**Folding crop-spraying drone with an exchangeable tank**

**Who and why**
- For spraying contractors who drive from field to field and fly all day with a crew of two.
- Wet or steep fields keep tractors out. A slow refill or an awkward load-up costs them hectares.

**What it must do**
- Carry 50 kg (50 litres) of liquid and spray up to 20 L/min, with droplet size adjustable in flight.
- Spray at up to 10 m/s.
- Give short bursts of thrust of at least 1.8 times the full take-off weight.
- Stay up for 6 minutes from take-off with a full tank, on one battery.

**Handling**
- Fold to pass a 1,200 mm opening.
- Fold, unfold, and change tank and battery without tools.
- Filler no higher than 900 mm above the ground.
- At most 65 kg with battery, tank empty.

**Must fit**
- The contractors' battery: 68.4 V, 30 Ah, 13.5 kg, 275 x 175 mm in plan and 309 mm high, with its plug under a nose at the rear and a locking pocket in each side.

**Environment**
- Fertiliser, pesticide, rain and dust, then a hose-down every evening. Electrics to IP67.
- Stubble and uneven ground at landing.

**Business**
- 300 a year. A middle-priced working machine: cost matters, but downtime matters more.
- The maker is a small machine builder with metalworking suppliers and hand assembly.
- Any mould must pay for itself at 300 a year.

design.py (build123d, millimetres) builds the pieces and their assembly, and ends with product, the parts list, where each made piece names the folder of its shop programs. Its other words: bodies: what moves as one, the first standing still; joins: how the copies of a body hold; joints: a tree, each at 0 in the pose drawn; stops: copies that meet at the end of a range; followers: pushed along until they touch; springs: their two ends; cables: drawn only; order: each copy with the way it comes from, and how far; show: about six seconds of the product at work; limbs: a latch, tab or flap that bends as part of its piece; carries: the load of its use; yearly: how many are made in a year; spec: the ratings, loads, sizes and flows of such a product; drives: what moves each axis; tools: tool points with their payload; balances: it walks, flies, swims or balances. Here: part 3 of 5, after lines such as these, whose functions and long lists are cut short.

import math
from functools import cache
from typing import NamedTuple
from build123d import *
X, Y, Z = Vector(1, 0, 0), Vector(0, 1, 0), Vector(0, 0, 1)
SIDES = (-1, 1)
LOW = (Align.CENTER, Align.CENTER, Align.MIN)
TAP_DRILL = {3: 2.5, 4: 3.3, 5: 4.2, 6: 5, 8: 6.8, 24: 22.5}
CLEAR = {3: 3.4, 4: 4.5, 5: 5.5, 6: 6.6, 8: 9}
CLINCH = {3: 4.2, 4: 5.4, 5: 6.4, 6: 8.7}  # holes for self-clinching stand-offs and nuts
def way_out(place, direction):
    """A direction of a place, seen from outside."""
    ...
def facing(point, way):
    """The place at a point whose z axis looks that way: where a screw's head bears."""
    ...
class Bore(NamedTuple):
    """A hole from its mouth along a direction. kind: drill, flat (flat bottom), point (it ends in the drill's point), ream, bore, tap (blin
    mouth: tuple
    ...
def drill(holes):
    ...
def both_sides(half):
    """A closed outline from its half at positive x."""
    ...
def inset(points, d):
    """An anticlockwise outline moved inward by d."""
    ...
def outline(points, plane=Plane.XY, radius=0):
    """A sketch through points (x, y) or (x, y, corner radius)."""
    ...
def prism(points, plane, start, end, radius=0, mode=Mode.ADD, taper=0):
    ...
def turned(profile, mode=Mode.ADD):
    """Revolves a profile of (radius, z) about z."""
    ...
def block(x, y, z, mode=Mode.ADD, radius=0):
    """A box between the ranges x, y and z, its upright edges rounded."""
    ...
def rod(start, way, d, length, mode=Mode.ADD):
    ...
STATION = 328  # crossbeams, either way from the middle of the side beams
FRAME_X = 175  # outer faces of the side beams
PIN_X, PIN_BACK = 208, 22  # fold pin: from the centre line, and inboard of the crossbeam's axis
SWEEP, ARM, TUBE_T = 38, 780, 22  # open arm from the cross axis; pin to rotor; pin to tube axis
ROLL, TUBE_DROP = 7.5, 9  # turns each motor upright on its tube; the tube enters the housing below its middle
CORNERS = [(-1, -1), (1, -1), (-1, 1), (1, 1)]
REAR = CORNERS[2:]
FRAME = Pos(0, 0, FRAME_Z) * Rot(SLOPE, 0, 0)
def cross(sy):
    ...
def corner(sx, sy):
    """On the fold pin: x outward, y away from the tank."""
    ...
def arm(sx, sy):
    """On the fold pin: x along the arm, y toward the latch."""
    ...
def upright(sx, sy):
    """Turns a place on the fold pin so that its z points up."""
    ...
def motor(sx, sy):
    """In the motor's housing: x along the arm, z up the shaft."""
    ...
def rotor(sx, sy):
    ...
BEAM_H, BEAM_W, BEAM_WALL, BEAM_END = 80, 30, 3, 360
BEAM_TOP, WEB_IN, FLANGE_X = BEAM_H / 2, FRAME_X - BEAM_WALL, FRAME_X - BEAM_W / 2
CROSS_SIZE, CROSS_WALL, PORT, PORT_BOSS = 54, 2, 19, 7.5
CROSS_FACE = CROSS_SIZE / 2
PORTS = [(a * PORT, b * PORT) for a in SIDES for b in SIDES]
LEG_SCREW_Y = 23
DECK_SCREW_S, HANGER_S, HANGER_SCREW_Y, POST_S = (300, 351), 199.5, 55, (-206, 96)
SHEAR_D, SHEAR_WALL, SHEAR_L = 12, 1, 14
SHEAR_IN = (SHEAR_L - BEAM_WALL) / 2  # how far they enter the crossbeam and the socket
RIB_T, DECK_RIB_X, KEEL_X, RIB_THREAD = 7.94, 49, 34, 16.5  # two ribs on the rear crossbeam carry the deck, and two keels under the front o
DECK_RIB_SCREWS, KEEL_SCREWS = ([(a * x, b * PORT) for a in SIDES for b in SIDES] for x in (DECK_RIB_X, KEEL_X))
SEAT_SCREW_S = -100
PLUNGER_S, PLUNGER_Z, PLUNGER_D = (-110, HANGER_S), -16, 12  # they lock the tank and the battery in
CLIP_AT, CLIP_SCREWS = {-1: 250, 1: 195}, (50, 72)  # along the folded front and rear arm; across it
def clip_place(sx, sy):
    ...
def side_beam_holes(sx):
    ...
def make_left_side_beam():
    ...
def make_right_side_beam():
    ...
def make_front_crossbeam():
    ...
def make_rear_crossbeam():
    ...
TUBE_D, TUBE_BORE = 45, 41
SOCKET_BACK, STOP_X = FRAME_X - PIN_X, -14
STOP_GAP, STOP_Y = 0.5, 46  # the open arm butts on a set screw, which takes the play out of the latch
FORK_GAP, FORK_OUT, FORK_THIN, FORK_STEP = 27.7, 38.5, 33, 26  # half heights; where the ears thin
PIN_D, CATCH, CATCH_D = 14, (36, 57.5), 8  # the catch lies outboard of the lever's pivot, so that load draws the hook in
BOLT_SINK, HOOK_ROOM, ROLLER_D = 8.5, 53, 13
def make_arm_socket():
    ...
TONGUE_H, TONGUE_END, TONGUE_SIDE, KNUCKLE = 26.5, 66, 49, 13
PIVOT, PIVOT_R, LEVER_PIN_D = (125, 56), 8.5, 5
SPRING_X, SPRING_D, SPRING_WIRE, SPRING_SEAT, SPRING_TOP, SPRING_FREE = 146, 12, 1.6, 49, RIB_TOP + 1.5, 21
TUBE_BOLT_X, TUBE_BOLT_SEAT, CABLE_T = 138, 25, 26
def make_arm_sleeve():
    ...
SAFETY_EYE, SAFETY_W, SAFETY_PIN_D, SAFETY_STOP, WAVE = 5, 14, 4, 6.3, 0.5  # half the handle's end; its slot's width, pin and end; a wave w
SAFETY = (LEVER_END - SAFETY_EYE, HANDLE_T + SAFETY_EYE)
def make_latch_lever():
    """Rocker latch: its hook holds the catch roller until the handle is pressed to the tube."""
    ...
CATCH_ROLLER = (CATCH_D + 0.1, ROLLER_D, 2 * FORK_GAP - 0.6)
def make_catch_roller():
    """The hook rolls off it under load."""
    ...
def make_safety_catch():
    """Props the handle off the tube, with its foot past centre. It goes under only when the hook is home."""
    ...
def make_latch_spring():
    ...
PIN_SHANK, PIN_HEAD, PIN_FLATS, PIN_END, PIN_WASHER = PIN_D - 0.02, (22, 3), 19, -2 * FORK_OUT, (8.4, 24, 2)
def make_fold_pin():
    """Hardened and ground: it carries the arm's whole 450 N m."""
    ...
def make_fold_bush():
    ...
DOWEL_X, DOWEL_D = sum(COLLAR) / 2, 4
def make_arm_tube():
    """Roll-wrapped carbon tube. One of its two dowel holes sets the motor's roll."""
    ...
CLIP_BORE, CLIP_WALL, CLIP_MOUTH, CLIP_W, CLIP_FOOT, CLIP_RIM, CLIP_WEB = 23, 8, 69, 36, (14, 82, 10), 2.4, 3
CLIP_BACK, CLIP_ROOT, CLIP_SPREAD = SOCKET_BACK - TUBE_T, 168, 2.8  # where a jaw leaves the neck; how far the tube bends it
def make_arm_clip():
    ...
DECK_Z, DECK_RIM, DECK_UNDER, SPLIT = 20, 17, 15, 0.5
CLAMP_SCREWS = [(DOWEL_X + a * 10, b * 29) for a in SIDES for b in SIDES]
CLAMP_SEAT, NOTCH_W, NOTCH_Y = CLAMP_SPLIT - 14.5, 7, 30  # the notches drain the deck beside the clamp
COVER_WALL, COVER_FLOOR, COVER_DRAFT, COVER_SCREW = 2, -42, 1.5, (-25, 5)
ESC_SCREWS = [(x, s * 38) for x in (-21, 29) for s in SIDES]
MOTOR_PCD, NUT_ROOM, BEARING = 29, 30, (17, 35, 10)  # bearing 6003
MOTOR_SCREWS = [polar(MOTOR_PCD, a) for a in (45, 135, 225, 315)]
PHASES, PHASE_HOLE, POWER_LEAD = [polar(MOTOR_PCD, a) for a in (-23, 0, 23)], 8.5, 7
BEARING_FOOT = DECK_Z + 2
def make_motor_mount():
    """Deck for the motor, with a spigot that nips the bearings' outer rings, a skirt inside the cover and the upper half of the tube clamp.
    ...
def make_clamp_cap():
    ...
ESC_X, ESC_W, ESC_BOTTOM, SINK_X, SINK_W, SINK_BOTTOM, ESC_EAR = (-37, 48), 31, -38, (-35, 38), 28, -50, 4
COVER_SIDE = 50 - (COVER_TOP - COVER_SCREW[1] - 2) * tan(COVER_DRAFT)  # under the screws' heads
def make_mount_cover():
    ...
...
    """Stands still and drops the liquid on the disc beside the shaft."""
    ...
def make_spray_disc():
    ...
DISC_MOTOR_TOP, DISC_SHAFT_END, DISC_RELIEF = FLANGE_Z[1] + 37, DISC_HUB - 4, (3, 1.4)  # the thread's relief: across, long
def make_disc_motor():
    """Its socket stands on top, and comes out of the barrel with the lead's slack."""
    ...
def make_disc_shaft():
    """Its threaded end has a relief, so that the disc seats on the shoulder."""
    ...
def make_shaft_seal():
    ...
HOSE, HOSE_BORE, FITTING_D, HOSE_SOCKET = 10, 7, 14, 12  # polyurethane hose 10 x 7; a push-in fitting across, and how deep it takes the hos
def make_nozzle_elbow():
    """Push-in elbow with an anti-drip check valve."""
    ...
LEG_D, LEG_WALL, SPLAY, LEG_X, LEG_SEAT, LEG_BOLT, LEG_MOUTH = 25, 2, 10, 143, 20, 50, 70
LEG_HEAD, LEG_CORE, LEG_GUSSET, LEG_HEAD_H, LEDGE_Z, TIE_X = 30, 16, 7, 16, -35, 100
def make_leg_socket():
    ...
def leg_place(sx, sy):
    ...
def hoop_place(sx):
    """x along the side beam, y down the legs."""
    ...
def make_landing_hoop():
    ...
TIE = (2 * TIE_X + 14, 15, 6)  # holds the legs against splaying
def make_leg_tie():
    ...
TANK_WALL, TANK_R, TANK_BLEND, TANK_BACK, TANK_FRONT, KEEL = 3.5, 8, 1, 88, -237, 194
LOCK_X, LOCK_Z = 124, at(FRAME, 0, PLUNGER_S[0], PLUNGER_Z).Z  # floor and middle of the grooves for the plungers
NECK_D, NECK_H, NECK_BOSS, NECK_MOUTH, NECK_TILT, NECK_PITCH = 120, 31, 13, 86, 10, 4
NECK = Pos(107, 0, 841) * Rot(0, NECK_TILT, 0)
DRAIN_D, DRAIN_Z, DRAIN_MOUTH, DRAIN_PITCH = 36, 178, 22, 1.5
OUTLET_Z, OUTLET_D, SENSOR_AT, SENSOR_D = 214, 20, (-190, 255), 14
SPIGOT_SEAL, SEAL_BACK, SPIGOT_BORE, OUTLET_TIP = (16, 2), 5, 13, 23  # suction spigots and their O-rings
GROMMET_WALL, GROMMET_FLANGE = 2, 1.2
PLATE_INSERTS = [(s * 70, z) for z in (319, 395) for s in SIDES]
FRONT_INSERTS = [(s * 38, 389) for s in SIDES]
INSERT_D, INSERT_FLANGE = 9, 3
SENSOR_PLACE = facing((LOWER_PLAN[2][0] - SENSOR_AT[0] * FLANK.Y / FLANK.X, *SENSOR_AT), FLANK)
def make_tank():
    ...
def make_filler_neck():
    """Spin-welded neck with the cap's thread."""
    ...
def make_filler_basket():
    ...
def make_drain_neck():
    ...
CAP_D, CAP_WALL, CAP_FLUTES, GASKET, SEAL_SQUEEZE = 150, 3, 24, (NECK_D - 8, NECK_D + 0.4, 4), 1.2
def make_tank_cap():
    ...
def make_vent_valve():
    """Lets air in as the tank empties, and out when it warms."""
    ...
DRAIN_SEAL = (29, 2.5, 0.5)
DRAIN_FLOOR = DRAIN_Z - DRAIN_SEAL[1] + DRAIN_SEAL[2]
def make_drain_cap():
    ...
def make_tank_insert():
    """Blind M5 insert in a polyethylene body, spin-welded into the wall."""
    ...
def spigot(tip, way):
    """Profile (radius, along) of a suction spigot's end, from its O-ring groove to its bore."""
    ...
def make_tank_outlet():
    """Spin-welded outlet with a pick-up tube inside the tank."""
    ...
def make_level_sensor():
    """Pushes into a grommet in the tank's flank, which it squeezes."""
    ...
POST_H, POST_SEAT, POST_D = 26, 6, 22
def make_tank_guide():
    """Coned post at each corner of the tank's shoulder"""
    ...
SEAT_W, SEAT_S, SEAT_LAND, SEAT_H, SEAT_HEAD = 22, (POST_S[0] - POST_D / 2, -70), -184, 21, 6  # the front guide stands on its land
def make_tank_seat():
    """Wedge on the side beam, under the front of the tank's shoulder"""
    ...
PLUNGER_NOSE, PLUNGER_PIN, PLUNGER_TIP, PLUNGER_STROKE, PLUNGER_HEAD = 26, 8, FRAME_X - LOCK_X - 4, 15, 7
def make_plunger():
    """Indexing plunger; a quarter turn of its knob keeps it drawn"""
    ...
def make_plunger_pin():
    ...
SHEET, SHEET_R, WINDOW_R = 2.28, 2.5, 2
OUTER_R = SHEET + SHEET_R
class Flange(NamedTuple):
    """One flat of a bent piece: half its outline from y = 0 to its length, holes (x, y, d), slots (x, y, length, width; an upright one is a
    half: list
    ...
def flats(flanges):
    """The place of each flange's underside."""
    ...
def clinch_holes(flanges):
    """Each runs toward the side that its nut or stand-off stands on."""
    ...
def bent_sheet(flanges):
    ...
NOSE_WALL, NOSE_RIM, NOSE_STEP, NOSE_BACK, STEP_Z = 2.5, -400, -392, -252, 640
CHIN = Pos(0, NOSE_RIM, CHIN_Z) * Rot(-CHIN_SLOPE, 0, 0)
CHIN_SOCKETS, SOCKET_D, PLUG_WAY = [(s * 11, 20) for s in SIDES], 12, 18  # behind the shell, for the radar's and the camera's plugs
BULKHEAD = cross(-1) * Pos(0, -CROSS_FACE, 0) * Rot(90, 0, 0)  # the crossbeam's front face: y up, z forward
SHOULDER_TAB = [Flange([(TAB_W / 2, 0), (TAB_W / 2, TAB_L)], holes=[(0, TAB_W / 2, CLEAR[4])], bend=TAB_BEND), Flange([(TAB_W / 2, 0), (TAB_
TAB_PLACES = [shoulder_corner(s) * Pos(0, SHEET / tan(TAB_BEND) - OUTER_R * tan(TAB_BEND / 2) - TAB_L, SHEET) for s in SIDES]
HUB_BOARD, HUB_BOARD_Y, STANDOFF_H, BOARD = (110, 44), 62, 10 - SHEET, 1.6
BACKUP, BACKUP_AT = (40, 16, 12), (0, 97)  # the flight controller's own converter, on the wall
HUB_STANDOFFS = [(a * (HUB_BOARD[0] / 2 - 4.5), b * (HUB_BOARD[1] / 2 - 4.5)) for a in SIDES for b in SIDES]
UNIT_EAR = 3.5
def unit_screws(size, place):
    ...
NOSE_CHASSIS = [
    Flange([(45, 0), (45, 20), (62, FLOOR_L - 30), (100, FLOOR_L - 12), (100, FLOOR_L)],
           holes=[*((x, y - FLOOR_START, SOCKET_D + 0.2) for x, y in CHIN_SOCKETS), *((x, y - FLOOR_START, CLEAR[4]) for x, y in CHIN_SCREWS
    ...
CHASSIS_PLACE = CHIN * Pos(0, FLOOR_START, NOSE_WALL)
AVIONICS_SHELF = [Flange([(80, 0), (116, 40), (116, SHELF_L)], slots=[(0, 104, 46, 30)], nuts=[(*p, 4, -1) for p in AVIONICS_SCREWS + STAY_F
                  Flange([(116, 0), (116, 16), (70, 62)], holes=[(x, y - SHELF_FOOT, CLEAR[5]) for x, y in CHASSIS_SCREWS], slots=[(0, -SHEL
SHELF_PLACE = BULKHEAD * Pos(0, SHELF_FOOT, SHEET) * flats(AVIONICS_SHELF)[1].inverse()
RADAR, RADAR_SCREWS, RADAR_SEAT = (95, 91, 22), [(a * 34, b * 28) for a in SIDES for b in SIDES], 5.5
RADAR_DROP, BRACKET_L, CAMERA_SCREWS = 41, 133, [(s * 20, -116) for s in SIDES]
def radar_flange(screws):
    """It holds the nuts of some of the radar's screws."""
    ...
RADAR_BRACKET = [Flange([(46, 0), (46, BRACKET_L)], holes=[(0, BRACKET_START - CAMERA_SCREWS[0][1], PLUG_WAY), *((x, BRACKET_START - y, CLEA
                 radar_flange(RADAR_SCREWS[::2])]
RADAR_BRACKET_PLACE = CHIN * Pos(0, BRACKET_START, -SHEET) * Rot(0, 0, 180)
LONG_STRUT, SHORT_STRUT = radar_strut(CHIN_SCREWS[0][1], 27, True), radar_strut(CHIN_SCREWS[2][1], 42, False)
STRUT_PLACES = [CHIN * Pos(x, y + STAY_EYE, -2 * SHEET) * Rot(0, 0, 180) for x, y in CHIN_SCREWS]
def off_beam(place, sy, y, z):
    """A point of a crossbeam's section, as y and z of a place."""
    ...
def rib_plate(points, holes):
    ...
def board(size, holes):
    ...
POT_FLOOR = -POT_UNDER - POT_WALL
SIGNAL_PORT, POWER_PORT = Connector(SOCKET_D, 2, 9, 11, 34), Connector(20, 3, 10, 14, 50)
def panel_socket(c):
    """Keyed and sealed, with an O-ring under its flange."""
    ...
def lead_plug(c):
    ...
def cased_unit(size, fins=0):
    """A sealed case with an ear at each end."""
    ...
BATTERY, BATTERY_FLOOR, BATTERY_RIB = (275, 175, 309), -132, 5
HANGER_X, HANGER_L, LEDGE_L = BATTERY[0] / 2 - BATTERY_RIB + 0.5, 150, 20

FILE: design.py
HANGER_WALL = BEAM_TOP - BATTERY_FLOOR - 2 * SHEET_R
BATTERY_HANGER = [Flange([(HANGER_L / 2, 0), (HANGER_L / 2, LEDGE_L)], bend=90),
                  Flange([(HANGER_L / 2, 0), (HANGER_L / 2, HANGER_WALL)], holes=[(0, PLUNGER_Z - BATTERY_FLOOR - SHEET_R, PLUNGER_PIN + 1.5)], slots=[(0, 52, 110, 60)], bend=-90),
                  Flange([(HANGER_L / 2, 0), (HANGER_L / 2, 33)], holes=[(s * HANGER_SCREW_Y, FLANGE_X - HANGER_X - OUTER_R, CLEAR[5]) for s in SIDES])]


def hanger_place(sx):
    return FRAME * Pos(sx * (HANGER_X - SHEET_R - LEDGE_L), HANGER_S, BATTERY_FLOOR - SHEET) * Rot(0, 0, -90 * sx)


def make_battery_hanger():
    return bent_sheet(BATTERY_HANGER)


DECK_S, DECK_L = 290, 201
DECK = FRAME * Pos(0, DECK_S, BEAM_TOP)
DECK_TOP = DECK * Pos(0, 0, SHEET)
PLUG, PLUG_Y, PLUG_PLAY, SOCKET_H = (60, 20, 18), 33, 2, 58  # the pack stands on its ledges alone: its plug stays off the socket's floor
CONTACT_X, CONTACT, MONITOR_PINS = 16, (3, 14, 14), (-5, 0, 5)  # two floating blades and three pins, which the plug's sprung jaws grip by their sides
SOCKET_X, SOCKET_Y, SOCKET_NECK, TERMINAL_X, BLOCK_X = 42, (13, 66), (72, 30), 18, 28
SOCKET_SCREWS = [(s * DECK_RIB_X, PLUG_Y) for s in SIDES]
RIB_SCREWS = [(s * DECK_RIB_X, y) for y in (94, 150, 186) for s in SIDES]
ROOF_SCREWS, ROOF_FOOT = [(s * 28, 57.5) for s in SIDES], 8  # they draw the cover's roof down on the socket's gasket
# The minus bar lies in front and is short, so that the plus leads pass beside it; each lug has a screw and an insulator of its own
MINUS_Y, PLUS_Y, MINUS_LUGS, PLUS_LUGS = 80, 108, (62, 78), (97, 113)
BUS_Y, BUS_Z, BUS_W, BUS_T, BUS_END = (MINUS_Y, PLUS_Y), 18, 18, 4.76, 7
BUS_TOP, FEED_X = BUS_Z + BUS_T, 40  # the payload hub's feed leaves each bar here
BUS_POSTS = [(s * x, y) for y, lugs in zip(BUS_Y, (MINUS_LUGS, PLUS_LUGS)) for x in lugs for s in SIDES]
TERMINALS = [(s * TERMINAL_X, y) for y in BUS_Y for s in SIDES]
LEAD_Y, LEAD_HOLE = 44, 11
LEAD_PORTS = [(x, LEAD_Y) for x, _ in BUS_POSTS]
PAYLOAD_BOARD, PAYLOAD_Y, PORT_D = (110, 44), 146, 24
PAYLOAD_PLUGS = {"battery": (-36, -14), "supply": (-14, -14), "tank": (34, -13), "module": (-38, 14), "terrain radar": (-19, 14), "rear radar": (19, 14), "link": (36, 14), "flight": (-47, 0)}
PAYLOAD_STANDOFFS = [(x, y + PAYLOAD_Y) for x, y in HUB_STANDOFFS]
TERRAIN_Y, TERRAIN_DROP, LUG_Z = 140, 70, BUS_TOP + POWER_LEAD / 2  # the terrain radar's face hangs lower than all beside it
DECK_PORT, PORT_LEADS, TANK_PORT = (76, 150), [(0, -4.5, 5), (0, 4.5, 4)], (104, 136)
FLIGHT_PORT, FLIGHT_HOLE, FLIGHT_LEAD = (-TANK_PORT[0], TANK_PORT[1]), 7, 3
TERRAIN_POSTS = [(x, y + TERRAIN_Y) for x, y in RADAR_SCREWS]
TAIL = both_sides([(48, 5), (60, 22), (128, 22), (128, 138), (92, 176)])  # it steps back beside the socket, to leave room for two screws along its front
TAIL_EARS = [(s * x, y, s * u, v) for x, y, u, v in ((72, 11, 0, 1), (139, 38, -1, 0), (139, 110, -1, 0), (121, 165, -1, 0), (72, 187, 0, -1)) for s in SIDES]  # screw, and the way to the wall
TAIL_SCREWS = [ear[:2] for ear in TAIL_EARS]
WHIP_AT = [(s * 143, 136) for s in SIDES]
REAR_DECK = [Flange([(FRAME_X, 0), (FRAME_X, 72), (152, 100), (152, 145), (124, 178), (82, DECK_L - 7), (46, DECK_L - 7), (46, DECK_L)],
                    holes=[(*TANK_PORT, POWER_PORT.d + 0.2), (*FLIGHT_PORT, FLIGHT_HOLE), *((s * DECK_PORT[0], DECK_PORT[1], PORT_D) for s in SIDES), *((*p, 6.5) for p in WHIP_AT), *((*p, LEAD_HOLE) for p in LEAD_PORTS),
                           *((s * FLANGE_X, y - DECK_S, CLEAR[5]) for s in SIDES for y in DECK_SCREW_S), *((*p, CLEAR[4]) for p in SOCKET_SCREWS + RIB_SCREWS)],
                    nuts=[*((*p, 4, -1) for p in TAIL_SCREWS), *((*p, 5, -1) for p in BUS_POSTS), *((*p, 3, 1) for p in PAYLOAD_STANDOFFS), *((*p, 4, 1) for p in TERRAIN_POSTS)], bend=-90),
             radar_flange(RADAR_SCREWS)]
# Two ribs on the crossbeam carry the socket and the overhang: the deck rings at 110 Hz, over the blades' 87 Hz, and sinks 0.1 under its gaskets
RIB_LEG, RIB_ENDS, RIB_TIP, RIB_GAP = 16, (5, DECK_L - 8), 14, 0.5
RIB_BACK, RIB_OVER = CROSS_FACE + RIB_LEG, CROSS_FACE + RIB_GAP
DECK_RIB = [(RIB_ENDS[0], 0), (RIB_ENDS[0], -6), *((*off_beam(DECK, 1, y, z), r) for y, z, r in (
    (-CROSS_FACE, RIB_OVER, 0), (CROSS_FACE, RIB_OVER, 4), (CROSS_FACE, -PORT - 6, 0), (RIB_BACK, -PORT - 6, 0), (RIB_BACK, RIB_OVER, 3))), (RIB_ENDS[1], -RIB_TIP), (RIB_ENDS[1], 0)]
DECK_RIB_HOLES = [*(Bore((0, *off_beam(DECK, 1, RIB_BACK, s * PORT)), way_out(DECK.inverse() * cross(1), -Y), CLEAR[4], RIB_LEG) for s in SIDES),
                  *(Bore((0, y, 0), -Z, 4, 9.5, "tap") for _, y in (SOCKET_SCREWS + RIB_SCREWS)[::2])]
TERMINAL_THREADS = [Bore((*p, BUS_Z), -Z, 6, 14, "thread") for p in TERMINALS]
FEED_THREAD = Bore((-FEED_X, 0, BUS_T), -Z, 5, BUS_T, "thread")
TAIL_H, TAIL_WALL, TAIL_DRAFT, TAIL_EAR, TAIL_RIM, TAIL_R = 54, 2.2, 2, 3, 4, 10
FOAM, TAIL_GAP = 5, 3.2  # the gaskets, free and squeezed: 36%, and 27% where the cover gives most
SOCKET_SHOULDER = TAIL_H - TAIL_WALL - TAIL_GAP
ROOF_THREADS = [Bore((*p, SOCKET_SHOULDER), -Z, 4, 10, "thread") for p in ROOF_SCREWS]


def make_deck_rib():
    return rib_plate(DECK_RIB, DECK_RIB_HOLES)


def make_rear_deck():
    return bent_sheet(REAR_DECK)


def contacts(y, foot, mode=Mode.ADD):
    """The socket's blades and pins, or their ways in the plug."""
    thick, wide, high = CONTACT
    for s in SIDES:
        block((s * CONTACT_X - thick / 2, s * CONTACT_X + thick / 2), (y - wide / 2, y + wide / 2), (foot, foot + high), mode)
    for x in MONITOR_PINS:
        rod((x, y, foot), Z, thick / 2, high, mode)


def make_battery():
    """18-cell pack with its handle, switch, corner ribs that slide down the hangers' edges, a pocket in each flank for a plunger, and a plug under its rear nose."""
    with BuildPart() as pack:
        w, d, h = BATTERY[0] / 2 - BATTERY_RIB, BATTERY[1] / 2, BATTERY_FLOOR + BATTERY[2]
        prism([(-w, BATTERY_FLOOR), (w, BATTERY_FLOOR), (w, h), (-w, h)], Plane.XZ, -HANGER_S - d, d - HANGER_S, radius=8)
        nose, y = BEAM_TOP + SHEET + SOCKET_H, DECK_S + PLUG_Y
        block((-45, 45), (HANGER_S + d - 10, y + 20), (nose + PLUG_PLAY, h - 12), radius=6)
        block((-PLUG[0] / 2, PLUG[0] / 2), (y - PLUG[1] / 2, y + PLUG[1] / 2), (nose - PLUG[2], nose + PLUG_PLAY), radius=4)
        contacts(y, nose - PLUG[2], Mode.SUBTRACT)
        prism(both_sides([(70, h - 1), (58, h + 19)]), Plane.XZ, -HANGER_S - 11, 11 - HANGER_S)
        prism(both_sides([(52, h - 16), (52, h + 9)]), Plane.XZ, -HANGER_S - 35, 35 - HANGER_S, radius=5, mode=Mode.SUBTRACT)
        rod((95, HANGER_S, h), Z, 16, 1.5)
        for s in SIDES:
            block((-w - BATTERY_RIB, w + BATTERY_RIB), sorted((HANGER_S + s * (HANGER_L / 2 + 0.5), HANGER_S + s * d)), (BATTERY_FLOOR + 8, h - 8), radius=2)
            block(sorted((s * LOCK_X, s * w)), (HANGER_S - 8, HANGER_S + 8), (PLUNGER_Z - PLUNGER_PIN / 2 - 0.5, PLUNGER_Z + 7), Mode.SUBTRACT)
    return pack.part


def make_battery_socket():
    """Its neck passes through the cover, and a rib parts its poles."""
    with BuildPart() as socket:
        w, d = SOCKET_NECK[0] / 2, SOCKET_NECK[1] / 2
        block((-SOCKET_X, SOCKET_X), SOCKET_Y, (0, SOCKET_SHOULDER), radius=4)
        block((-w, w), (PLUG_Y - d, PLUG_Y + d), (0, SOCKET_H), radius=4)
        block((-BLOCK_X, BLOCK_X), (PLUG_Y, PLUS_Y + 10), (0, BUS_Z), radius=3)
        block((-BLOCK_X, BLOCK_X), (sum(BUS_Y) / 2 - 1.5, sum(BUS_Y) / 2 + 1.5), (BUS_Z, BUS_Z + 14))
        block((-DECK_RIB_X - 5, DECK_RIB_X + 5), (PLUG_Y - 6, PLUG_Y + 6), (0, UNIT_EAR), radius=3)
        block((-PLUG[0] / 2 - 0.8, PLUG[0] / 2 + 0.8), (PLUG_Y - PLUG[1] / 2 - 0.8, PLUG_Y + PLUG[1] / 2 + 0.8), (SOCKET_H - PLUG[2] - PLUG_PLAY, SOCKET_H), Mode.SUBTRACT, 4)
        contacts(PLUG_Y, SOCKET_H - PLUG[2] - PLUG_PLAY)
        drill([*TERMINAL_THREADS, *ROOF_THREADS, *(Bore((*p, 0), Z, CLEAR[4], UNIT_EAR) for p in SOCKET_SCREWS)])
    return socket.part


def bus_holes(lugs):
    return [Bore((s * x, 0, BUS_T), -Z, CLEAR[d], BUS_T) for x, d in ((TERMINAL_X, 6), *((x, 5) for x in lugs)) for s in SIDES]


def bus_bar(lugs):
    with BuildPart() as bar:
        block((-lugs[-1] - BUS_END, lugs[-1] + BUS_END), (-BUS_W / 2, BUS_W / 2), (0, BUS_T), radius=3)
        drill([*bus_holes(lugs), FEED_THREAD])
    return bar.part


def make_bus_bar():
    return bus_bar(PLUS_LUGS)


def make_minus_bar():
    return bus_bar(MINUS_LUGS)


FUSE_D, FUSE_H = 14, 20


def make_feed_fuse():
    """Screws into the plus bar, ahead of the payload hub's lead."""
    with BuildPart() as fuse:
        turned([(0, -6), (2.5, -6), (2.5, 0), (FUSE_D / 2, 0), (FUSE_D / 2, FUSE_H, 1.5), (0, FUSE_H)])
    return fuse.part


PILLAR_THREAD = 12


def pillar(across, height, d, stud):
    """Hexagon pillar, tapped on top, with a stud below."""
    with BuildPart() as part:
        with BuildSketch():
            RegularPolygon(across / 2, 6, major_radius=False)
        extrude(amount=height)
        rod((0, 0, 0), -Z, d, stud)
        drill([Bore((0, 0, height), -Z, d, PILLAR_THREAD)])
    return part.part


def make_payload_hub():
    return board(PAYLOAD_BOARD, HUB_STANDOFFS)


def tail_outline(wall):
    """The cover's outline, a wall further in, with its corners' radii."""
    turns = [(b[0] - a[0]) * (c[1] - b[1]) - (b[1] - a[1]) * (c[0] - b[0]) for a, b, c in zip([TAIL[-1], *TAIL], TAIL, [*TAIL[1:], TAIL[0]])]
    return [(*p, TAIL_R - wall * math.copysign(1, turn)) for p, turn in zip(inset(TAIL, wall), turns)]


def tail_body(wall):
    """The cover's outside, or with a wall its room, into which the roof screws' feet stand."""
    with BuildPart() as body:
        prism(tail_outline(wall), Plane.XY, TAIL_GAP, TAIL_H - wall, taper=TAIL_DRAFT)
        fillet(body.edges().group_by(Axis.Z)[-1], 5 - wall)
        for p in ROOF_SCREWS if wall else ():
            rod((*p, SOCKET_SHOULDER), Z, ROOF_FOOT, TAIL_GAP, Mode.SUBTRACT)
    return body.part


def tail_openings():
    with BuildPart() as openings:
        w, d = SOCKET_NECK[0] / 2 + 0.5, SOCKET_NECK[1] / 2 + 0.5
        block((-w, w), (PLUG_Y - d, PLUG_Y + d), (TAIL_H - TAIL_WALL - 1, TAIL_H + 1), radius=4)
        for p in TAIL_SCREWS:
            rod((*p, 0), Z, CLEAR[4], TAIL_GAP + TAIL_EAR + 1)
        for p in ROOF_SCREWS:
            rod((*p, SOCKET_SHOULDER), Z, CLEAR[4], TAIL_H - SOCKET_SHOULDER)
    return openings.part


def tail_with_ears():
    """A rim for the gasket, and ears whose feet limit its squeeze."""
    with BuildPart() as body:
        add(tail_body(0))
        prism(tail_outline(-TAIL_RIM), Plane.XY, TAIL_GAP, TAIL_GAP + TAIL_EAR)
        for x, y, u, v in TAIL_EARS:
            with BuildSketch(Plane((x, y, TAIL_GAP), x_dir=(u, v, 0), z_dir=Z)):
                with Locations((9, 0)):
                    RectangleRounded(30, 16, 4)
            extrude(amount=TAIL_EAR)
            rod((x, y, 0), Z, 9, TAIL_GAP)
    return body.part

def make_rear_cover():
    with BuildPart() as cover:
        add(tail_with_ears())
        add([tail_body(TAIL_WALL), tail_openings()], mode=Mode.SUBTRACT)
    return cover.part


def rectangle(x, y, radius):
    return [(*p, radius) for p in both_sides([(x, y[0]), (x, y[1])])]


# outside and inside, with their corners' radii; holes
COVER_GASKET = tail_outline(-TAIL_RIM), tail_outline(TAIL_WALL), []
SOCKET_GASKET = rectangle(SOCKET_X, SOCKET_Y, 4), rectangle(SOCKET_NECK[0] / 2, [PLUG_Y + s * SOCKET_NECK[1] / 2 for s in SIDES], 4), [(*p, ROOF_FOOT) for p in ROOF_SCREWS]


def gasket(outside, inside, holes):
    with BuildPart() as frame:
        prism(outside, Plane.XY, 0, FOAM)
        prism(inside, Plane.XY, 0, FOAM, mode=Mode.SUBTRACT)
        drill([Bore((x, y, 0), Z, d, FOAM) for x, y, d in holes])
    return frame.part


def make_cover_gasket():
    return gasket(*COVER_GASKET)


def make_socket_gasket():
    return gasket(*SOCKET_GASKET)


def make_radio_antenna():
    with BuildPart() as whip:
        turned([(0, -8), (3, -8), (3, 0), (7, 0), (7, 20), (5, 26), (4, 110, 3), (0, 110)])
    return whip.part


# ---------------------------------------------------------------- pumps
PUMP_Y, PUMP_Z, PUMP_X, PUMP_D, PUMP_SADDLE, PUMP_BARB_X, PUMP_SCREW_X = 128, 206, (27, 106), 68, 243, 40, (64, 94)
PUMP_THREADS = [Bore((x, 0, PUMP_SADDLE - PUMP_Z), -Z, 5, 10, "thread") for x in PUMP_SCREW_X]
PLATE_Y, PLATE_REACH, METER_Z, METER = TANK_BACK + INSERT_FLANGE, 58, 358, (104, 44, 26)
JUNCTION, JUNCTION_Z, GLAND_L = (44, 40, 24), 288, 9  # the tank's one cable parts here into four
GLANDS = {"trunk": (0, 0, 8), "right pump": (14, -12, 5), "left pump": (-14, -12, 5), "meter": (14, 12, 4), "sensor": (-14, 12, 3)}  # place, and its cable across
PLATE_FOOT = PUMP_SADDLE + OUTER_R
PLATE_UNITS = [p for size, z in ((METER, METER_Z), (JUNCTION, JUNCTION_Z)) for p in unit_screws(size, (0, z - PLATE_FOOT))]
PUMP_ROW = PLATE_Y + OUTER_R + PLATE_REACH - PUMP_Y
PUMP_PLATE = [Flange([(96, 0), (106, 10), (106, PLATE_REACH)], holes=[(s * x, PUMP_ROW, d) for s in SIDES for x, d in ((PUMP_BARB_X, 16), *((x, CLEAR[5]) for x in PUMP_SCREW_X))], bend=90),
              Flange([(106, 0), (106, 12), (82, 60), (82, 158)], holes=[(x, z - PLATE_FOOT, CLEAR[5]) for x, z in PLATE_INSERTS],
                     slots=[*((s * 55, 36, 34, 42) for s in SIDES), (0, METER_Z - PLATE_FOOT, 92, 36)], nuts=[(*p, 4, -1) for p in PLATE_UNITS])]
PUMP_PLATE_PLACE = Pos(0, PUMP_Y + PUMP_ROW, PUMP_SADDLE) * Rot(0, 0, 180)
MANIFOLD = ((-24, 24), (PLATE_Y + 4, PUMP_Y + 26), (PUMP_Z - 13, OUTLET_Z + 18))
STRAINER_D, STRAINER_THREAD, STRAINER_SEAL, STRAINER_L = 24, 10, (24, 2, 0.4), MANIFOLD[1][1] - TANK_BACK - OUTLET_TIP - 2
MANIFOLD_HOLES = [*(Bore((x, PUMP_Y, PUMP_Z), -s * X, OUTLET_D, abs(x), "flat", 1) for x, s in zip(MANIFOLD[0], SIDES)), Bore((0, MANIFOLD[1][0], OUTLET_Z), Y, OUTLET_D, PUMP_Y + 4 - MANIFOLD[1][0], "flat", 1),
                  *(Bore((0, MANIFOLD[1][1], OUTLET_Z), -Y, *hole) for hole in ((TAP_DRILL[STRAINER_D], STRAINER_L, "flat"), (STRAINER_D, STRAINER_THREAD + 2, "tap")))]
STRAINER = facing((0, MANIFOLD[1][1], OUTLET_Z), Y)
PUMP_TIP = 11


def make_pump_plate():
    return bent_sheet(PUMP_PLATE)


def make_suction_manifold():
    with BuildPart() as manifold:
        block(*MANIFOLD, radius=4)
        drill(MANIFOLD_HOLES)
    return manifold.part


def make_line_strainer():
    """Screws out by its wing. Its cage pilots in the inlet's bore and leads all liquid through its windows, whose mesh is left off"""
    with BuildPart() as strainer:
        r, seat = STRAINER_D / 2, STRAINER_SEAL[1] - STRAINER_SEAL[2]
        turned([(0, -STRAINER_THREAD), (8, -STRAINER_THREAD), (8, -STRAINER_L - 1.2), (OUTLET_D / 2 - 0.1, -STRAINER_L - 1.2), (OUTLET_D / 2 - 0.1, 1 - STRAINER_L), (9, 1 - STRAINER_L), (9, -STRAINER_THREAD),
                (r, -STRAINER_THREAD), (r, seat), (r + 4, seat), (r + 4, seat + 4), (0, seat + 4)])
        block((-r - 3, r + 3), (-2, 2), (seat + 4, seat + 16), radius=1.5)
        block((-10, 10), (-5.5, 5.5), (3 - STRAINER_L, -STRAINER_THREAD - 1), Mode.SUBTRACT)
        block((-5.5, 5.5), (-10, 10), (3 - STRAINER_L, -STRAINER_THREAD - 1), Mode.SUBTRACT)
    return strainer.part


def pump_place(sx):
    return Pos(0, PUMP_Y, PUMP_Z) * Rot(0, 0, 90 - 90 * sx)


def make_pump():
    """Brushless impeller pump: inlet on its axis, outlet on top."""
    with BuildPart() as pump:
        r = PUMP_D / 2
        revolve(outline([*((x, radius) for radius, x in reversed(spigot(PUMP_TIP, -1))), (PUMP_X[0], OUTLET_D / 2 - 0.1), (PUMP_X[0], r - 5), (PUMP_X[0] + 3, r - 2), (42, r - 2), (42, r - 7), (48, r - 7), (54, r), (PUMP_X[1], r, 3), (PUMP_X[1], 0),
                         (90, 0), (90, 4.05), (43, 4.05), (43, 22), (32, 22), (32, SPIGOT_BORE / 2)]), Axis.X)
        block((56, 102), (-9, 9), (r - 8, PUMP_SADDLE - PUMP_Z), radius=3)
        rod((PUMP_BARB_X, 0, 23), Z, FITTING_D, 35)
        drill([*PUMP_THREADS, Bore((PUMP_BARB_X, 0, 15), Z, 8, 50), Bore((PUMP_BARB_X, 0, 58), -Z, HOSE, HOSE_SOCKET)])
    return pump.part


def make_impeller():
    with BuildPart() as impeller:
        rod((33, 0, 0), X, 8, 56.9)
        rod((40.5, 0, 0), X, 40, 2)
        with BuildSketch(Plane.YZ.offset(33)):
            with PolarLocations(13, 6):
                Rectangle(13, 2)
        extrude(amount=8)
    return impeller.part


def make_flow_meter():
    """Two channels, one for each pump."""
    with BuildPart() as meter:
        add(cased_unit(METER))
        for s in SIDES:
            rod((s * PUMP_BARB_X, -METER[1] / 2 - 14, METER[2] / 2), Y, FITTING_D, METER[1] + 28)
        drill([Bore((s * PUMP_BARB_X, -40, METER[2] / 2), Y, 8, 80) for s in SIDES])
        drill([Bore((s * PUMP_BARB_X, end * (METER[1] / 2 + 14), METER[2] / 2), -end * Y, HOSE, HOSE_SOCKET) for s in SIDES for end in SIDES])
    return meter.part


def make_junction_box():
    """Sealed, with a gland for each cable."""
    with BuildPart() as case:
        add(cased_unit(JUNCTION))
        for x, y, d in GLANDS.values():
            with BuildSketch(Plane.XY.offset(JUNCTION[2])):
                with Locations((x, y)):
                    RegularPolygon(d / 2 + 3, 6, major_radius=False)
            extrude(amount=GLAND_L)
    return case.part


METER_PLACE, JUNCTION_PLACE = (PUMP_PLATE_PLACE * flats(PUMP_PLATE)[1] * Pos(0, z - PLATE_FOOT, SHEET) for z in (METER_Z, JUNCTION_Z))

# ---------------------------------------------------------------- standard parts
CAP_HEAD = {3: (5.5, 3, 2.5), 4: (7, 4, 3), 5: (8.5, 5, 4), 6: (10, 6, 5), 8: (13, 8, 6)}  # ISO 4762: across, high, key
BUTTON_HEAD = {3: (5.7, 1.65, 2), 4: (7.6, 2.2, 2.5), 5: (9.5, 2.75, 3), 6: (10.5, 3.3, 4), 8: (14, 4.4, 5)}  # ISO 7380


@cache
def screw(standard, d, length):
    across, high, key = {"ISO4762": CAP_HEAD, "ISO7380": BUTTON_HEAD}[standard][d]
    head = {"ISO4762": [(d / 2, 0), (across / 2, 0), (across / 2, high * 0.9), (across / 2 - high * 0.1, high)],
            "ISO7380": [(d / 2, 0), (across / 2, 0), (across / 2, high * 0.15), (across * 0.44, high * 0.45), (key * 0.62, high)]}[standard]
    with BuildPart() as part:
        turned([(0, -length), (d * 0.38, -length), (d / 2, d * 0.12 - length), *head, (0, head[-1][1])])
        with BuildSketch(Plane.XY.offset(head[-1][1])):
            RegularPolygon(key / 2, 6, major_radius=False)
        extrude(amount=-high * 0.55, mode=Mode.SUBTRACT)
    return part.part


def nut(d, across, high, crown=0):
    with BuildPart() as part:
        with BuildSketch():
            RegularPolygon(across / 2, 6, major_radius=False)
        extrude(amount=high)
        edge = across * 0.062
        turned([(0, 0), (across / 2, 0), (across * 0.58, edge), (across * 0.58, high - edge), (across / 2, high), (0, high)], Mode.INTERSECT)
        if crown:
            turned([(0, high), (across * 0.47, high), (across * 0.4, crown), (0, crown)])
        drill([Bore((0, 0, 0), Z, d, high + crown)])
    return part.part


def clinch_nut(d, across, high=2):
    with BuildPart() as part:
        turned([(d / 2, -0.9), (CLINCH[d] / 2, -0.9), (CLINCH[d] / 2, 0), (across / 2, 0), (across / 2, high), (d / 2, high)])
    return part.part


def set_screw(d, length):
    with BuildPart() as part:
        turned([(0, -length), (d / 2 - 0.6, -length), (d / 2, 0.6 - length), (d / 2, 0), (0, 0)])
        with BuildSketch():
            RegularPolygon(d / 4, 6, major_radius=False)
        extrude(amount=-d * 0.6, mode=Mode.SUBTRACT)
    return part.part


def dowel(d, length):
    with BuildPart() as pin:
        Cylinder(d / 2, length, align=LOW)
        chamfer(pin.edges().filter_by(GeomType.CIRCLE), d / 10)
    return pin.part


def o_ring(bore, cord):
    with BuildPart() as seal:
        Torus((bore + cord) / 2, cord / 2)
    return seal.part


def grommet(hole, panel, bores):
    """Seals a hole in a panel that lies between z = 0 and its thickness, round what passes its bores (x, y, d)."""
    with BuildPart() as part:
        r, lip, low, high = hole / 2, hole / 2 + 1.5, -GROMMET_FLANGE, panel + GROMMET_FLANGE
        turned([(0, low), (lip, low, 0.8), (lip, 0), (r, 0), (r, panel), (lip, panel), (lip, high, 0.8), (0, high)])
        drill([Bore((x, y, low), Z, d, high - low) for x, y, d in bores])
    return part.part


def make_bearing_outer():
    with BuildPart() as outer:
        r, h = BEARING[1] / 2, BEARING[2]
        turned([(11.45, 0.3), (r - 2.5, 0.3), (r - 2.5, 0), (r, 0), (r, h), (r - 2.5, h), (r - 2.5, h - 0.3), (11.45, h - 0.3)])
    return outer.part


def radar_place(flange):
    return flange * Pos(0, RADAR_DROP, SHEET)


RADARS = [radar_place(RADAR_BRACKET_PLACE * flats(RADAR_BRACKET)[1]), radar_place(DECK * flats(REAR_DECK)[1]), DECK * Pos(0, TERRAIN_Y, -TERRAIN_DROP) * Rot(0, 180, 0)]
HUB_PLACE, BACKUP_PLACE = BULKHEAD * Pos(0, HUB_BOARD_Y, SHEET - POT_FLOOR), BULKHEAD * Pos(*BACKUP_AT, SHEET)
PAYLOAD_PLACE = DECK_TOP * Pos(0, PAYLOAD_Y, STANDOFF_H)
SHELF_TOP = SHELF_PLACE * Pos(0, 0, SHEET)
MOTORS, ROTORS, STALKS = [motor(*c) for c in CORNERS], [rotor(*c) for c in CORNERS], [motor(*c) for c in REAR]
ARMS, PINS = [arm(*c) for c in CORNERS], [arm(*c) * upright(*c) for c in CORNERS]
LEGS = [leg_place(*c) for c in CORNERS]
BLADES = [blade_place(c, k) for c in CORNERS for k in (0, 1)]
CW, CCW = (0, 1, 6, 7), (2, 3, 4, 5)  # diagonal rotors turn alike
ON_BEAM = [FRAME * Pos(sx * FLANGE_X, 0, BEAM_TOP) for sx in SIDES]
PLUNGERS = [FRAME * facing((sx * FRAME_X, s, PLUNGER_Z), sx * X) for s in PLUNGER_S for sx in SIDES]
PANEL_SOCKETS, TANK_SOCKET = [CHIN * facing((*p, NOSE_WALL), -Z) for p in CHIN_SOCKETS], DECK * facing((*TANK_PORT, 0), -Z)
LUGS = [m * p for m, c in zip(MOTORS, CORNERS) for p in (*PHASE_LUGS, *power_lugs(*c))]
SAFETIES = [a * Pos(*SAFETY, 0) for a in ARMS]
SUCTION_SEALS = [*(pump_place(s) * facing((PUMP_TIP + SEAL_BACK, 0, 0), X) for s in SIDES), facing((0, TANK_BACK + OUTLET_TIP - SEAL_BACK, OUTLET_Z), Y)]
CLINCHED = {
    "Right side beam-1": (FRAME, side_beam_holes(-1)), "Left side beam-1": (FRAME, side_beam_holes(1)), "Rear deck-1": (DECK, clinch_holes(REAR_DECK)), "Nose chassis-1": (CHASSIS_PLACE, clinch_holes(NOSE_CHASSIS)),
    "Avionics shelf-1": (SHELF_PLACE, clinch_holes(AVIONICS_SHELF)), "Radar bracket-1": (RADAR_BRACKET_PLACE, clinch_holes(RADAR_BRACKET)), "Pump plate-1": (PUMP_PLATE_PLACE, clinch_holes(PUMP_PLATE)),
    **{f"{name}-{k + 1}": (place, clinch_holes(flanges)) for name, places, flanges in (("Long strut", STRUT_PLACES[:2], LONG_STRUT), ("Shoulder tab", TAB_PLACES, SHOULDER_TAB)) for k, place in enumerate(places)}}


def clinches(d):
    """Host and place of the clinch parts of one thread: a nut sits at its hole's far end, a stand-off at its mouth."""
    return [(host, place * facing(Vector(h.mouth) + h.along * h.depth * (d > 3), h.along)) for host, (place, holes) in CLINCHED.items() for h in holes if h.d == CLINCH[d]]


# Screws and plain nuts go in with medium thread locker; the stop screws are set to the latches, and the blade bolts tightened to 20 N m.
SCREWS = {
    "Corner bolt": ("ISO4762", 8, 35), "Pin screw": ("ISO7380", 8, 12), "Tube bolt": ("ISO7380", 5, 60), "Clamp screw": ("ISO4762", 5, 25), "Motor screw": ("ISO4762", 6, 14), "Stator screw": ("ISO4762", 4, 10),
    "Controller screw": ("ISO4762", 4, 12), "Cover screw": ("ISO7380", 3, 8), "Hub screw": ("ISO7380", 5, 14), "Blade bolt": ("ISO7380", 8, 20), "Bracket screw": ("ISO4762", 5, 10),
    "Rod bolt": ("ISO7380", 6, 40), "Nozzle screw": ("ISO4762", 3, 30), "Leg screw": ("ISO4762", 6, 25), "Leg bolt": ("ISO7380", 5, 40), "Tie screw": ("ISO7380", 5, 14),
    "Clip screw": ("ISO7380", 5, 16), "Guide screw": ("ISO4762", 5, 12), "Hanger screw": ("ISO7380", 5, 8), "Deck screw": ("ISO7380", 5, 8), "Socket screw": ("ISO7380", 4, 14),
    "Terminal screw": ("ISO4762", 6, 16), "Lug screw": ("ISO4762", 5, 14), "Feed screw": ("ISO4762", 5, 8), "Board screw": ("ISO7380", 3, 6), "Rear cover screw": ("ISO7380", 4, 12), "Radar screw": ("ISO7380", 4, 10),
    "Chassis screw": ("ISO4762", 5, 20), "Avionics screw": ("ISO7380", 4, 8), "Stay screw": ("ISO7380", 4, 8), "Hood screw": ("ISO7380", 4, 8), "Chin screw": ("ISO7380", 4, 16), "Camera screw": ("ISO7380", 4, 10),
    "Pump screw": ("ISO4762", 5, 10), "Meter screw": ("ISO7380", 4, 8), "Plate screw": ("ISO4762", 5, 10), "Controller terminal screw": ("ISO7380", 5, 8), "Barrel screw": ("ISO7380", 3, 10),
    "Seat bolt": ("ISO4762", 5, 35), "Rib bolt": ("ISO4762", 4, 30), "Rib screw": ("ISO7380", 4, 10), "Keel bolt": ("ISO4762", 4, 45), "Strut screw": ("ISO7380", 4, 16), "Wall screw": ("ISO7380", 4, 8),
    "Shoulder screw": ("ISO7380", 4, 8)}


def screws(name, places):
    return [place * screw(*SCREWS[name]) for place in places]


def copies(piece, places):
    return [place * piece for place in places]


if __name__ == "__main__":
    lock_nut = nut(5, 8, 4.7, 6.2)
    assembly = Compound(children=[
        cross(-1) * make_front_crossbeam(),  # Front crossbeam
        cross(1) * make_rear_crossbeam(),  # Rear crossbeam
        FRAME * make_right_side_beam(),  # Right side beam
        FRAME * make_left_side_beam(),  # Left side beam
        *copies(clinch_nut(5, 8.7), [p for _, p in clinches(5)]),  # M5 clinch nut
        *copies(clinch_nut(6, 11, 4), [p for _, p in clinches(6)]),  # M6 clinch nut
        *copies(clinch_nut(4, 7.9), [p for _, p in clinches(4)]),  # M4 clinch nut
        *copies(ring(3, CLINCH[3], SHEET + STANDOFF_H), [p for _, p in clinches(3)]),  # Board standoff
        *copies(make_arm_socket(), [corner(*c) for c in CORNERS]),  # Arm socket
        *copies(ring(SHEAR_D - 2 * SHEAR_WALL, SHEAR_D, SHEAR_L), [corner(*c) * facing((SOCKET_BACK - BEAM_WALL - SHEAR_IN, PIN_BACK + s * PORT, s * PORT), X) for c in CORNERS for s in SIDES]),  # Shear sleeve
        *screws("Corner bolt", [corner(*c) * facing((STOP_X - BOLT_SINK, PIN_BACK + y, z), X) for c in CORNERS for y, z in PORTS]),  # Corner bolt
        *copies(set_screw(8, 16), [corner(*c) * facing((STOP_X + STOP_GAP, STOP_Y, 0), X) for c in CORNERS]),  # Stop screw
        *copies(dowel(CATCH_D, 70), [a * Pos(*CATCH, -35) for a in ARMS]),  # Catch pin
        *copies(make_catch_roller(), [a * Pos(*CATCH, -CATCH_ROLLER[2] / 2) for a in ARMS]),  # Catch roller
        *copies(make_fold_pin(), [p * Pos(0, 0, FORK_OUT) for p in PINS]),  # Fold pin
        *copies(ring(*PIN_WASHER), [p * facing((0, 0, -FORK_OUT), -Z) for p in PINS]),  # Pin washer
        *screws("Pin screw", [p * facing((0, 0, -FORK_OUT - PIN_WASHER[2]), -Z) for p in PINS]),  # Pin screw
        *copies(make_arm_clip(), [clip_place(*c) for c in CORNERS]),  # Arm clip
        *screws("Clip screw", [clip_place(*c) * facing((CLIP_BACK + CLIP_FOOT[2], y, 0), X) for c in CORNERS for y in CLIP_SCREWS]),  # Clip screw
        *copies(make_leg_socket(), LEGS),  # Leg socket
        *screws("Leg screw", [p * facing((FLANGE_X - LEG_X, s * LEG_SCREW_Y, -LEG_HEAD_H), -Z) for p in LEGS for s in SIDES]),  # Leg screw
        *copies(make_landing_hoop(), [hoop_place(s) for s in SIDES]),  # Landing hoop
        *screws("Leg bolt", [hoop_place(sx) * facing((sy * (STATION + LEG_CORE), LEG_BOLT, 0), sy * X) for sx, sy in CORNERS]),  # Leg bolt
        *copies(lock_nut, [hoop_place(sx) * facing((sy * (STATION - LEG_CORE), LEG_BOLT, 0), -sy * X) for sx, sy in CORNERS]),  # Leg nut
        *copies(make_leg_tie(), [FRAME * Pos(0, s * STATION, LEDGE_Z - BEAM_TOP) for s in SIDES]),  # Leg tie
        *screws("Tie screw", [p * facing((TIE_X - LEG_X, 0, LEDGE_Z - TIE[2]), -Z) for p in LEGS]),  # Tie screw
        *copies(make_arm_sleeve(), ARMS),  # Arm sleeve
        *copies(make_fold_bush(), [p * facing((0, 0, s * TONGUE_H), s * Z) for p in PINS for s in (1, -1)]),  # Fold bush
        *copies(make_latch_lever(), ARMS),  # Latch lever
        *copies(dowel(LEVER_PIN_D, 45), [a * Pos(*PIVOT, -22.5) for a in ARMS]),  # Lever pin
        *copies(make_safety_catch(), [p * Pos(0, 0, -WAVE / 2) for p in SAFETIES]),  # Safety catch
        *copies(ring(4.3, 9, WAVE), [p * Pos(0, 0, SAFETY_W / 2 - WAVE) for p in SAFETIES]),  # Safety washer
        *copies(dowel(SAFETY_PIN_D, 35), [p * Pos(0, 0, -17.5) for p in SAFETIES]),  # Safety pin
        *copies(make_latch_spring(), [a * facing((SPRING_X, SPRING_SEAT, 0), Y) for a in ARMS]),  # Latch spring
        *copies(make_arm_tube(), [arm(sx, sy) * Pos(0, TUBE_T, 0) * Rot(90 - 90 * sy, 0, 0) for sx, sy in CORNERS]),  # Arm tube
        *screws("Tube bolt", [arm(*c) * Pos(TUBE_BOLT_X, TUBE_T, 0) * upright(*c) * Pos(0, 0, TUBE_BOLT_SEAT) for c in CORNERS]),  # Tube bolt
        *copies(lock_nut, [arm(*c) * Pos(TUBE_BOLT_X, TUBE_T, 0) * upright(*c) * facing((0, 0, -TUBE_BOLT_SEAT), -Z) for c in CORNERS]),  # Tube nut
        *copies(make_motor_mount(), MOTORS),  # Motor mount
        *copies(dowel(DOWEL_D, 20), [m * Pos(DOWEL_X, 0, TUBE_BORE / 2 - TUBE_DROP) for m in MOTORS]),  # Mount dowel
        *copies(make_clamp_cap(), MOTORS),  # Clamp cap
        *screws("Clamp screw", [m * facing((*p, CLAMP_SEAT), -Z) for m in MOTORS for p in CLAMP_SCREWS]),  # Clamp screw
        *copies(make_speed_controller(), MOTORS),  # Speed controller
        *screws("Controller screw", [m * facing((*p, SPLIT - ESC_EAR), -Z) for m in MOTORS for p in ESC_SCREWS]),  # Controller screw
        *copies(make_cable_lug(), LUGS),  # Cable lug
        *screws("Controller terminal screw", [p * Pos(0, 0, LUG_T) for p in LUGS]),  # Controller terminal screw
        *copies(make_terminal_seal(), LUGS),  # Terminal seal
        *copies(make_fin_seal(), [m * p for m, (sx, sy) in zip(MOTORS, CORNERS) for p in power_lugs(-sx, sy)]),  # Fin seal
        *copies(small_plug(SMALL_PLUG[3]), [m * SIGNAL_SOCKET for m in MOTORS]),  # Signal plug
        *copies(small_plug(SMALL_PLUG[3]), [m * p for m in STALKS for p in (NOZZLE_SOCKET, Pos(0, 0, DISC_MOTOR_TOP))]),  # Nozzle plug
        *copies(small_plug(SMALL_PLUG[1] + 3), [m * NOZZLE_SOCKET for m in MOTORS[:2]]),  # Blanking cap
        *copies(make_mount_cover(), MOTORS),  # Mount cover
        *screws("Cover screw", [m * facing((COVER_SCREW[0], s * COVER_SIDE, COVER_SCREW[1]), s * Y) for m in MOTORS for s in SIDES]),  # Cover screw
        *copies(make_motor_base(), MOTORS),  # Motor base
        *screws("Motor screw", [m * facing((*p, DECK_UNDER), -Z) for m in MOTORS for p in MOTOR_SCREWS]),  # Motor screw
        *copies(make_stator(), MOTORS),  # Stator
        *screws("Stator screw", [m * Pos(*p, BASE_TOP + STATOR_FLANGE) for m in MOTORS for p in STATOR_SCREWS]),  # Stator screw
        *copies(make_phase_bush(), [m * Pos(*p, DECK_Z) for m in MOTORS for p in PHASES]),  # Phase bush
        *copies(make_bearing_outer(), [m * Pos(0, 0, z) for m in MOTORS for z in BEARING_Z]),  # Bearing outer ring
        *copies(ring(SHAFT_D, 22.8, BEARING[2]), [m * Pos(0, 0, z) for m in MOTORS for z in BEARING_Z]),  # Bearing inner ring
        *copies(make_outer_spacer(), [m * Pos(0, 0, BEARING_Z[0] + BEARING[2]) for m in MOTORS]),  # Outer spacer
        *copies(make_inner_spacer(), [m * Pos(0, 0, BEARING_Z[0] + BEARING[2]) for m in MOTORS]),  # Inner spacer
        *copies(make_rotor_bell(), ROTORS),  # Rotor bell
        *copies(make_magnet_ring(), ROTORS),  # Magnet ring
        *copies(set_screw(5, 6), [r * Pos(*p, BELL_TOP - 0.5) for r in ROTORS for p in TRIM_HOLES[:TRIM_SCREWS]]),  # Trim screw
        *copies(make_motor_shaft(), ROTORS),  # Motor shaft
        *copies(nut(NUT_THREAD, 24, 14.8, 19.6), [r * facing((0, 0, BEARING_FOOT), -Z) for r in ROTORS]),  # Shaft nut
        *copies(make_propeller_hub(), ROTORS),  # Propeller hub
        *screws("Hub screw", [r * Pos(*p, HUB_PLATE) for r in ROTORS for p in HUB_SCREWS]),  # Hub screw
        *copies(make_blade_cw(), [BLADES[k] for k in CW]),  # Blade CW
        *copies(make_blade_ccw(), [BLADES[k] for k in CCW]),  # Blade CCW
        *copies(make_blade_core_cw(), [BLADES[k] for k in CW]),  # Blade core CW
        *copies(make_blade_core_ccw(), [BLADES[k] for k in CCW]),  # Blade core CCW
        *copies(ring(JOURNAL_D, ROOT_BUSH, BUSH_H), [b * Pos(0, 0, -BUSH_H / 2) for b in BLADES]),  # Blade bush
        *copies(ring(JOURNAL_D + 2 * HUB_FILLET + 0.2, THRUST_D, ROOT_WASHER), [b * facing((0, 0, -ROOT_H / 2), -Z) for b in BLADES]),  # Root washer
        *copies(ring(JOURNAL_D + 0.2, THRUST_D, WASHER), [b * Pos(0, 0, ROOT_H / 2) for b in BLADES]),  # Blade washer
        *copies(ring(JOURNAL_D + 1, THRUST_D, BLADE_WAVE), [b * Pos(0, 0, ROOT_H / 2 + WASHER) for b in BLADES]),  # Blade spring
        *copies(make_blade_strap(), [r * Pos(0, 0, STRAP_Z) for r in ROTORS]),  # Blade strap
        *copies(ring(*TRIM_WASHER), [b * Pos(0, 0, STRAP_Z + STRAP_H - BLADE_Z) for b in BLADES[1::2]]),  # Trim washer
        *screws("Blade bolt", [b * Pos(0, 0, STRAP_Z + STRAP_H - BLADE_Z + k % 2 * TRIM_WASHER[2]) for k, b in enumerate(BLADES)]),  # Blade bolt
        *copies(make_stalk_bracket(), STALKS),  # Stalk bracket
        *screws("Bracket screw", [m * facing((s * BRACKET_SCREW_X, 0, SINK_BOTTOM - BRACKET_WALL), -Z) for m in STALKS for s in SIDES]),  # Bracket screw
        *copies(make_stalk_rod(), STALKS),  # Stalk rod

        *copies(make_rod_bung(), [m * Pos(0, 0, BUNG_Z) for m in STALKS]),  # Rod bung
        *screws("Rod bolt", [m * facing((0, -s * BRACKET_W / 2, ROD_BOLT_Z), -s * Y) for m, s in zip(STALKS, SIDES)]),  # Rod bolt
        *copies(nut(6, 10, 5.2, 7), [m * facing((0, s * BRACKET_W / 2, ROD_BOLT_Z), s * Y) for m, s in zip(STALKS, SIDES)]),  # Rod nut
        *copies(make_nozzle_barrel(), STALKS),  # Nozzle barrel
        *copies(dowel(*STALK_PIN), [m * facing((-ROD_BORE / 2, 0, STALK_PIN_Z), -X) for m in STALKS]),  # Stalk pin
        *copies(make_nozzle_flange(), STALKS),  # Nozzle flange
        *screws("Barrel screw", [m * facing(w * NOZZLE_D / 2 + Z * BARREL_SCREW_Z, w) for m in STALKS for w in BARREL_WAYS]),  # Barrel screw
        *copies(make_shaft_seal(), [m * Pos(0, 0, FLANGE_Z[0]) for m in STALKS]),  # Shaft seal
        *copies(make_feed_collar(), STALKS),  # Feed collar
        *screws("Nozzle screw", [m * facing((*p, FEED_SEAT), -Z) for m in STALKS for p in NOZZLE_SCREWS]),  # Nozzle screw
        *copies(make_nozzle_elbow(), STALKS),  # Nozzle elbow
        *copies(make_disc_motor(), STALKS),  # Disc motor
        *copies(make_disc_shaft(), STALKS),  # Disc shaft
        *copies(make_spray_disc(), STALKS),  # Spray disc
        *copies(nut(DISC_THREAD, 7, 2.2), [m * facing((0, 0, DISC_HUB), -Z) for m in STALKS]),  # Disc nut
        Location() * make_tank(),  # Tank
        NECK * make_filler_neck(),  # Filler neck
        NECK * make_filler_basket(),  # Filler basket
        Location() * make_drain_neck(),  # Drain neck
        NECK * make_tank_cap(),  # Tank cap
        NECK * Pos(0, 0, NECK_H - SEAL_SQUEEZE / 2) * ring(*GASKET),  # Cap seal
        NECK * make_vent_valve(),  # Vent valve
        Location() * make_drain_cap(),  # Drain cap
        Pos(0, 0, (DRAIN_Z + DRAIN_FLOOR) / 2) * o_ring(*DRAIN_SEAL[:2]),  # Drain seal
        *copies(make_tank_insert(), [*(facing((x, TANK_BACK, z), Y) for x, z in PLATE_INSERTS), *(facing((x, TANK_FRONT, z), -Y) for x, z in FRONT_INSERTS)]),  # Tank insert
        facing((0, TANK_BACK, OUTLET_Z), Y) * make_tank_outlet(),  # Tank outlet
        *copies(o_ring(*SPIGOT_SEAL), SUCTION_SEALS),  # Suction seal
        SENSOR_PLACE * Pos(0, 0, -TANK_WALL) * grommet(SENSOR_D, TANK_WALL, [(0, 0, SENSOR_D - 2 * GROMMET_WALL)]),  # Sensor grommet
        SENSOR_PLACE * make_level_sensor(),  # Level sensor
        *copies(make_tank_seat(), ON_BEAM),  # Tank seat
        *copies(make_tank_guide(), [b * Pos(0, s, z) for b in ON_BEAM for s, z in zip(POST_S, (SEAT_H, 0))]),  # Tank guide
        *screws("Seat bolt", [b * Pos(0, POST_S[0], SEAT_H + POST_SEAT) for b in ON_BEAM]),  # Seat bolt
        *screws("Guide screw", [b * Pos(0, s, z) for b in ON_BEAM for s, z in ((SEAT_SCREW_S, SEAT_HEAD), (POST_S[1], POST_SEAT))]),  # Guide screw
        *copies(make_plunger(), PLUNGERS),  # Plunger
        *copies(make_plunger_pin(), PLUNGERS),  # Plunger pin
        *copies(nut(PLUNGER_D, 18, 6), [p * facing((0, 0, -BEAM_WALL), -Z) for p in PLUNGERS]),  # Plunger nut
        PUMP_PLATE_PLACE * make_pump_plate(),  # Pump plate
        *screws("Plate screw", [facing((x, PLATE_Y + SHEET, z), Y) for x, z in PLATE_INSERTS]),  # Plate screw
        Location() * make_suction_manifold(),  # Suction manifold
        STRAINER * make_line_strainer(),  # Line strainer
        STRAINER * Pos(0, 0, (STRAINER_SEAL[1] - STRAINER_SEAL[2]) / 2) * o_ring(*STRAINER_SEAL[:2]),  # Strainer seal
        *copies(make_pump(), [pump_place(s) for s in SIDES]),  # Pump
        *copies(make_impeller(), [pump_place(s) for s in SIDES]),  # Impeller
        *screws("Pump screw", [Pos(s * x, PUMP_Y, PUMP_SADDLE + SHEET) for s in SIDES for x in PUMP_SCREW_X]),  # Pump screw
        METER_PLACE * make_flow_meter(),  # Flow meter
        JUNCTION_PLACE * make_junction_box(),  # Junction box
        *screws("Meter screw", [place * Pos(*p, UNIT_EAR) for place, size in ((METER_PLACE, METER), (JUNCTION_PLACE, JUNCTION)) for p in unit_screws(size, (0, 0))]),  # Meter screw
        *copies(make_battery_hanger(), [hanger_place(s) for s in SIDES]),  # Battery hanger
        *screws("Hanger screw", [b * Pos(0, HANGER_S + s * HANGER_SCREW_Y, SHEET) for b in ON_BEAM for s in SIDES]),  # Hanger screw
        FRAME * make_battery(),  # Battery
        *copies(make_deck_rib(), [DECK * Pos(s * DECK_RIB_X, 0, 0) for s in SIDES]),  # Deck rib
        *screws("Rib bolt", [cross(1) * facing((x, RIB_BACK, z), Y) for x, z in DECK_RIB_SCREWS]),  # Rib bolt
        DECK * make_rear_deck(),  # Rear deck
        *screws("Rib screw", [DECK_TOP * Pos(*p, 0) for p in RIB_SCREWS]),  # Rib screw
        *screws("Deck screw", [b * Pos(0, s, SHEET) for b in ON_BEAM for s in DECK_SCREW_S]),  # Deck screw
        *copies(grommet(PORT_D, SHEET, PORT_LEADS), [DECK * Pos(s * DECK_PORT[0], DECK_PORT[1], 0) for s in SIDES]),  # Deck grommet
        *copies(grommet(LEAD_HOLE, SHEET, [(0, 0, POWER_LEAD)]), [DECK * Pos(*p, 0) for p in LEAD_PORTS]),  # Lead grommet
        DECK * Pos(*FLIGHT_PORT, 0) * grommet(FLIGHT_HOLE, SHEET, [(0, 0, FLIGHT_LEAD)]),  # Small grommet
        *copies(panel_socket(SIGNAL_PORT), PANEL_SOCKETS),  # Panel socket
        *copies(nut(SOCKET_D, 18, 6), [p * facing((0, 0, -SHEET), -Z) for p in PANEL_SOCKETS]),  # Panel nut
        *copies(lead_plug(SIGNAL_PORT), PANEL_SOCKETS),  # Lead plug
        TANK_SOCKET * panel_socket(POWER_PORT),  # Tank socket
        TANK_SOCKET * facing((0, 0, -SHEET), -Z) * nut(POWER_PORT.d, 26, 6),  # Tank socket nut
        TANK_SOCKET * lead_plug(POWER_PORT),  # Tank plug
        DECK_TOP * make_battery_socket(),  # Battery socket
        *screws("Socket screw", [DECK_TOP * Pos(*p, UNIT_EAR) for p in SOCKET_SCREWS]),  # Socket screw
        *copies(pillar(12, BUS_Z, 5, 5), [DECK_TOP * Pos(*p, 0) for p in BUS_POSTS]),  # Bus insulator
        DECK_TOP * Pos(0, PLUS_Y, BUS_Z) * make_bus_bar(),  # Bus bar
        DECK_TOP * Pos(0, MINUS_Y, BUS_Z) * make_minus_bar(),  # Minus bar
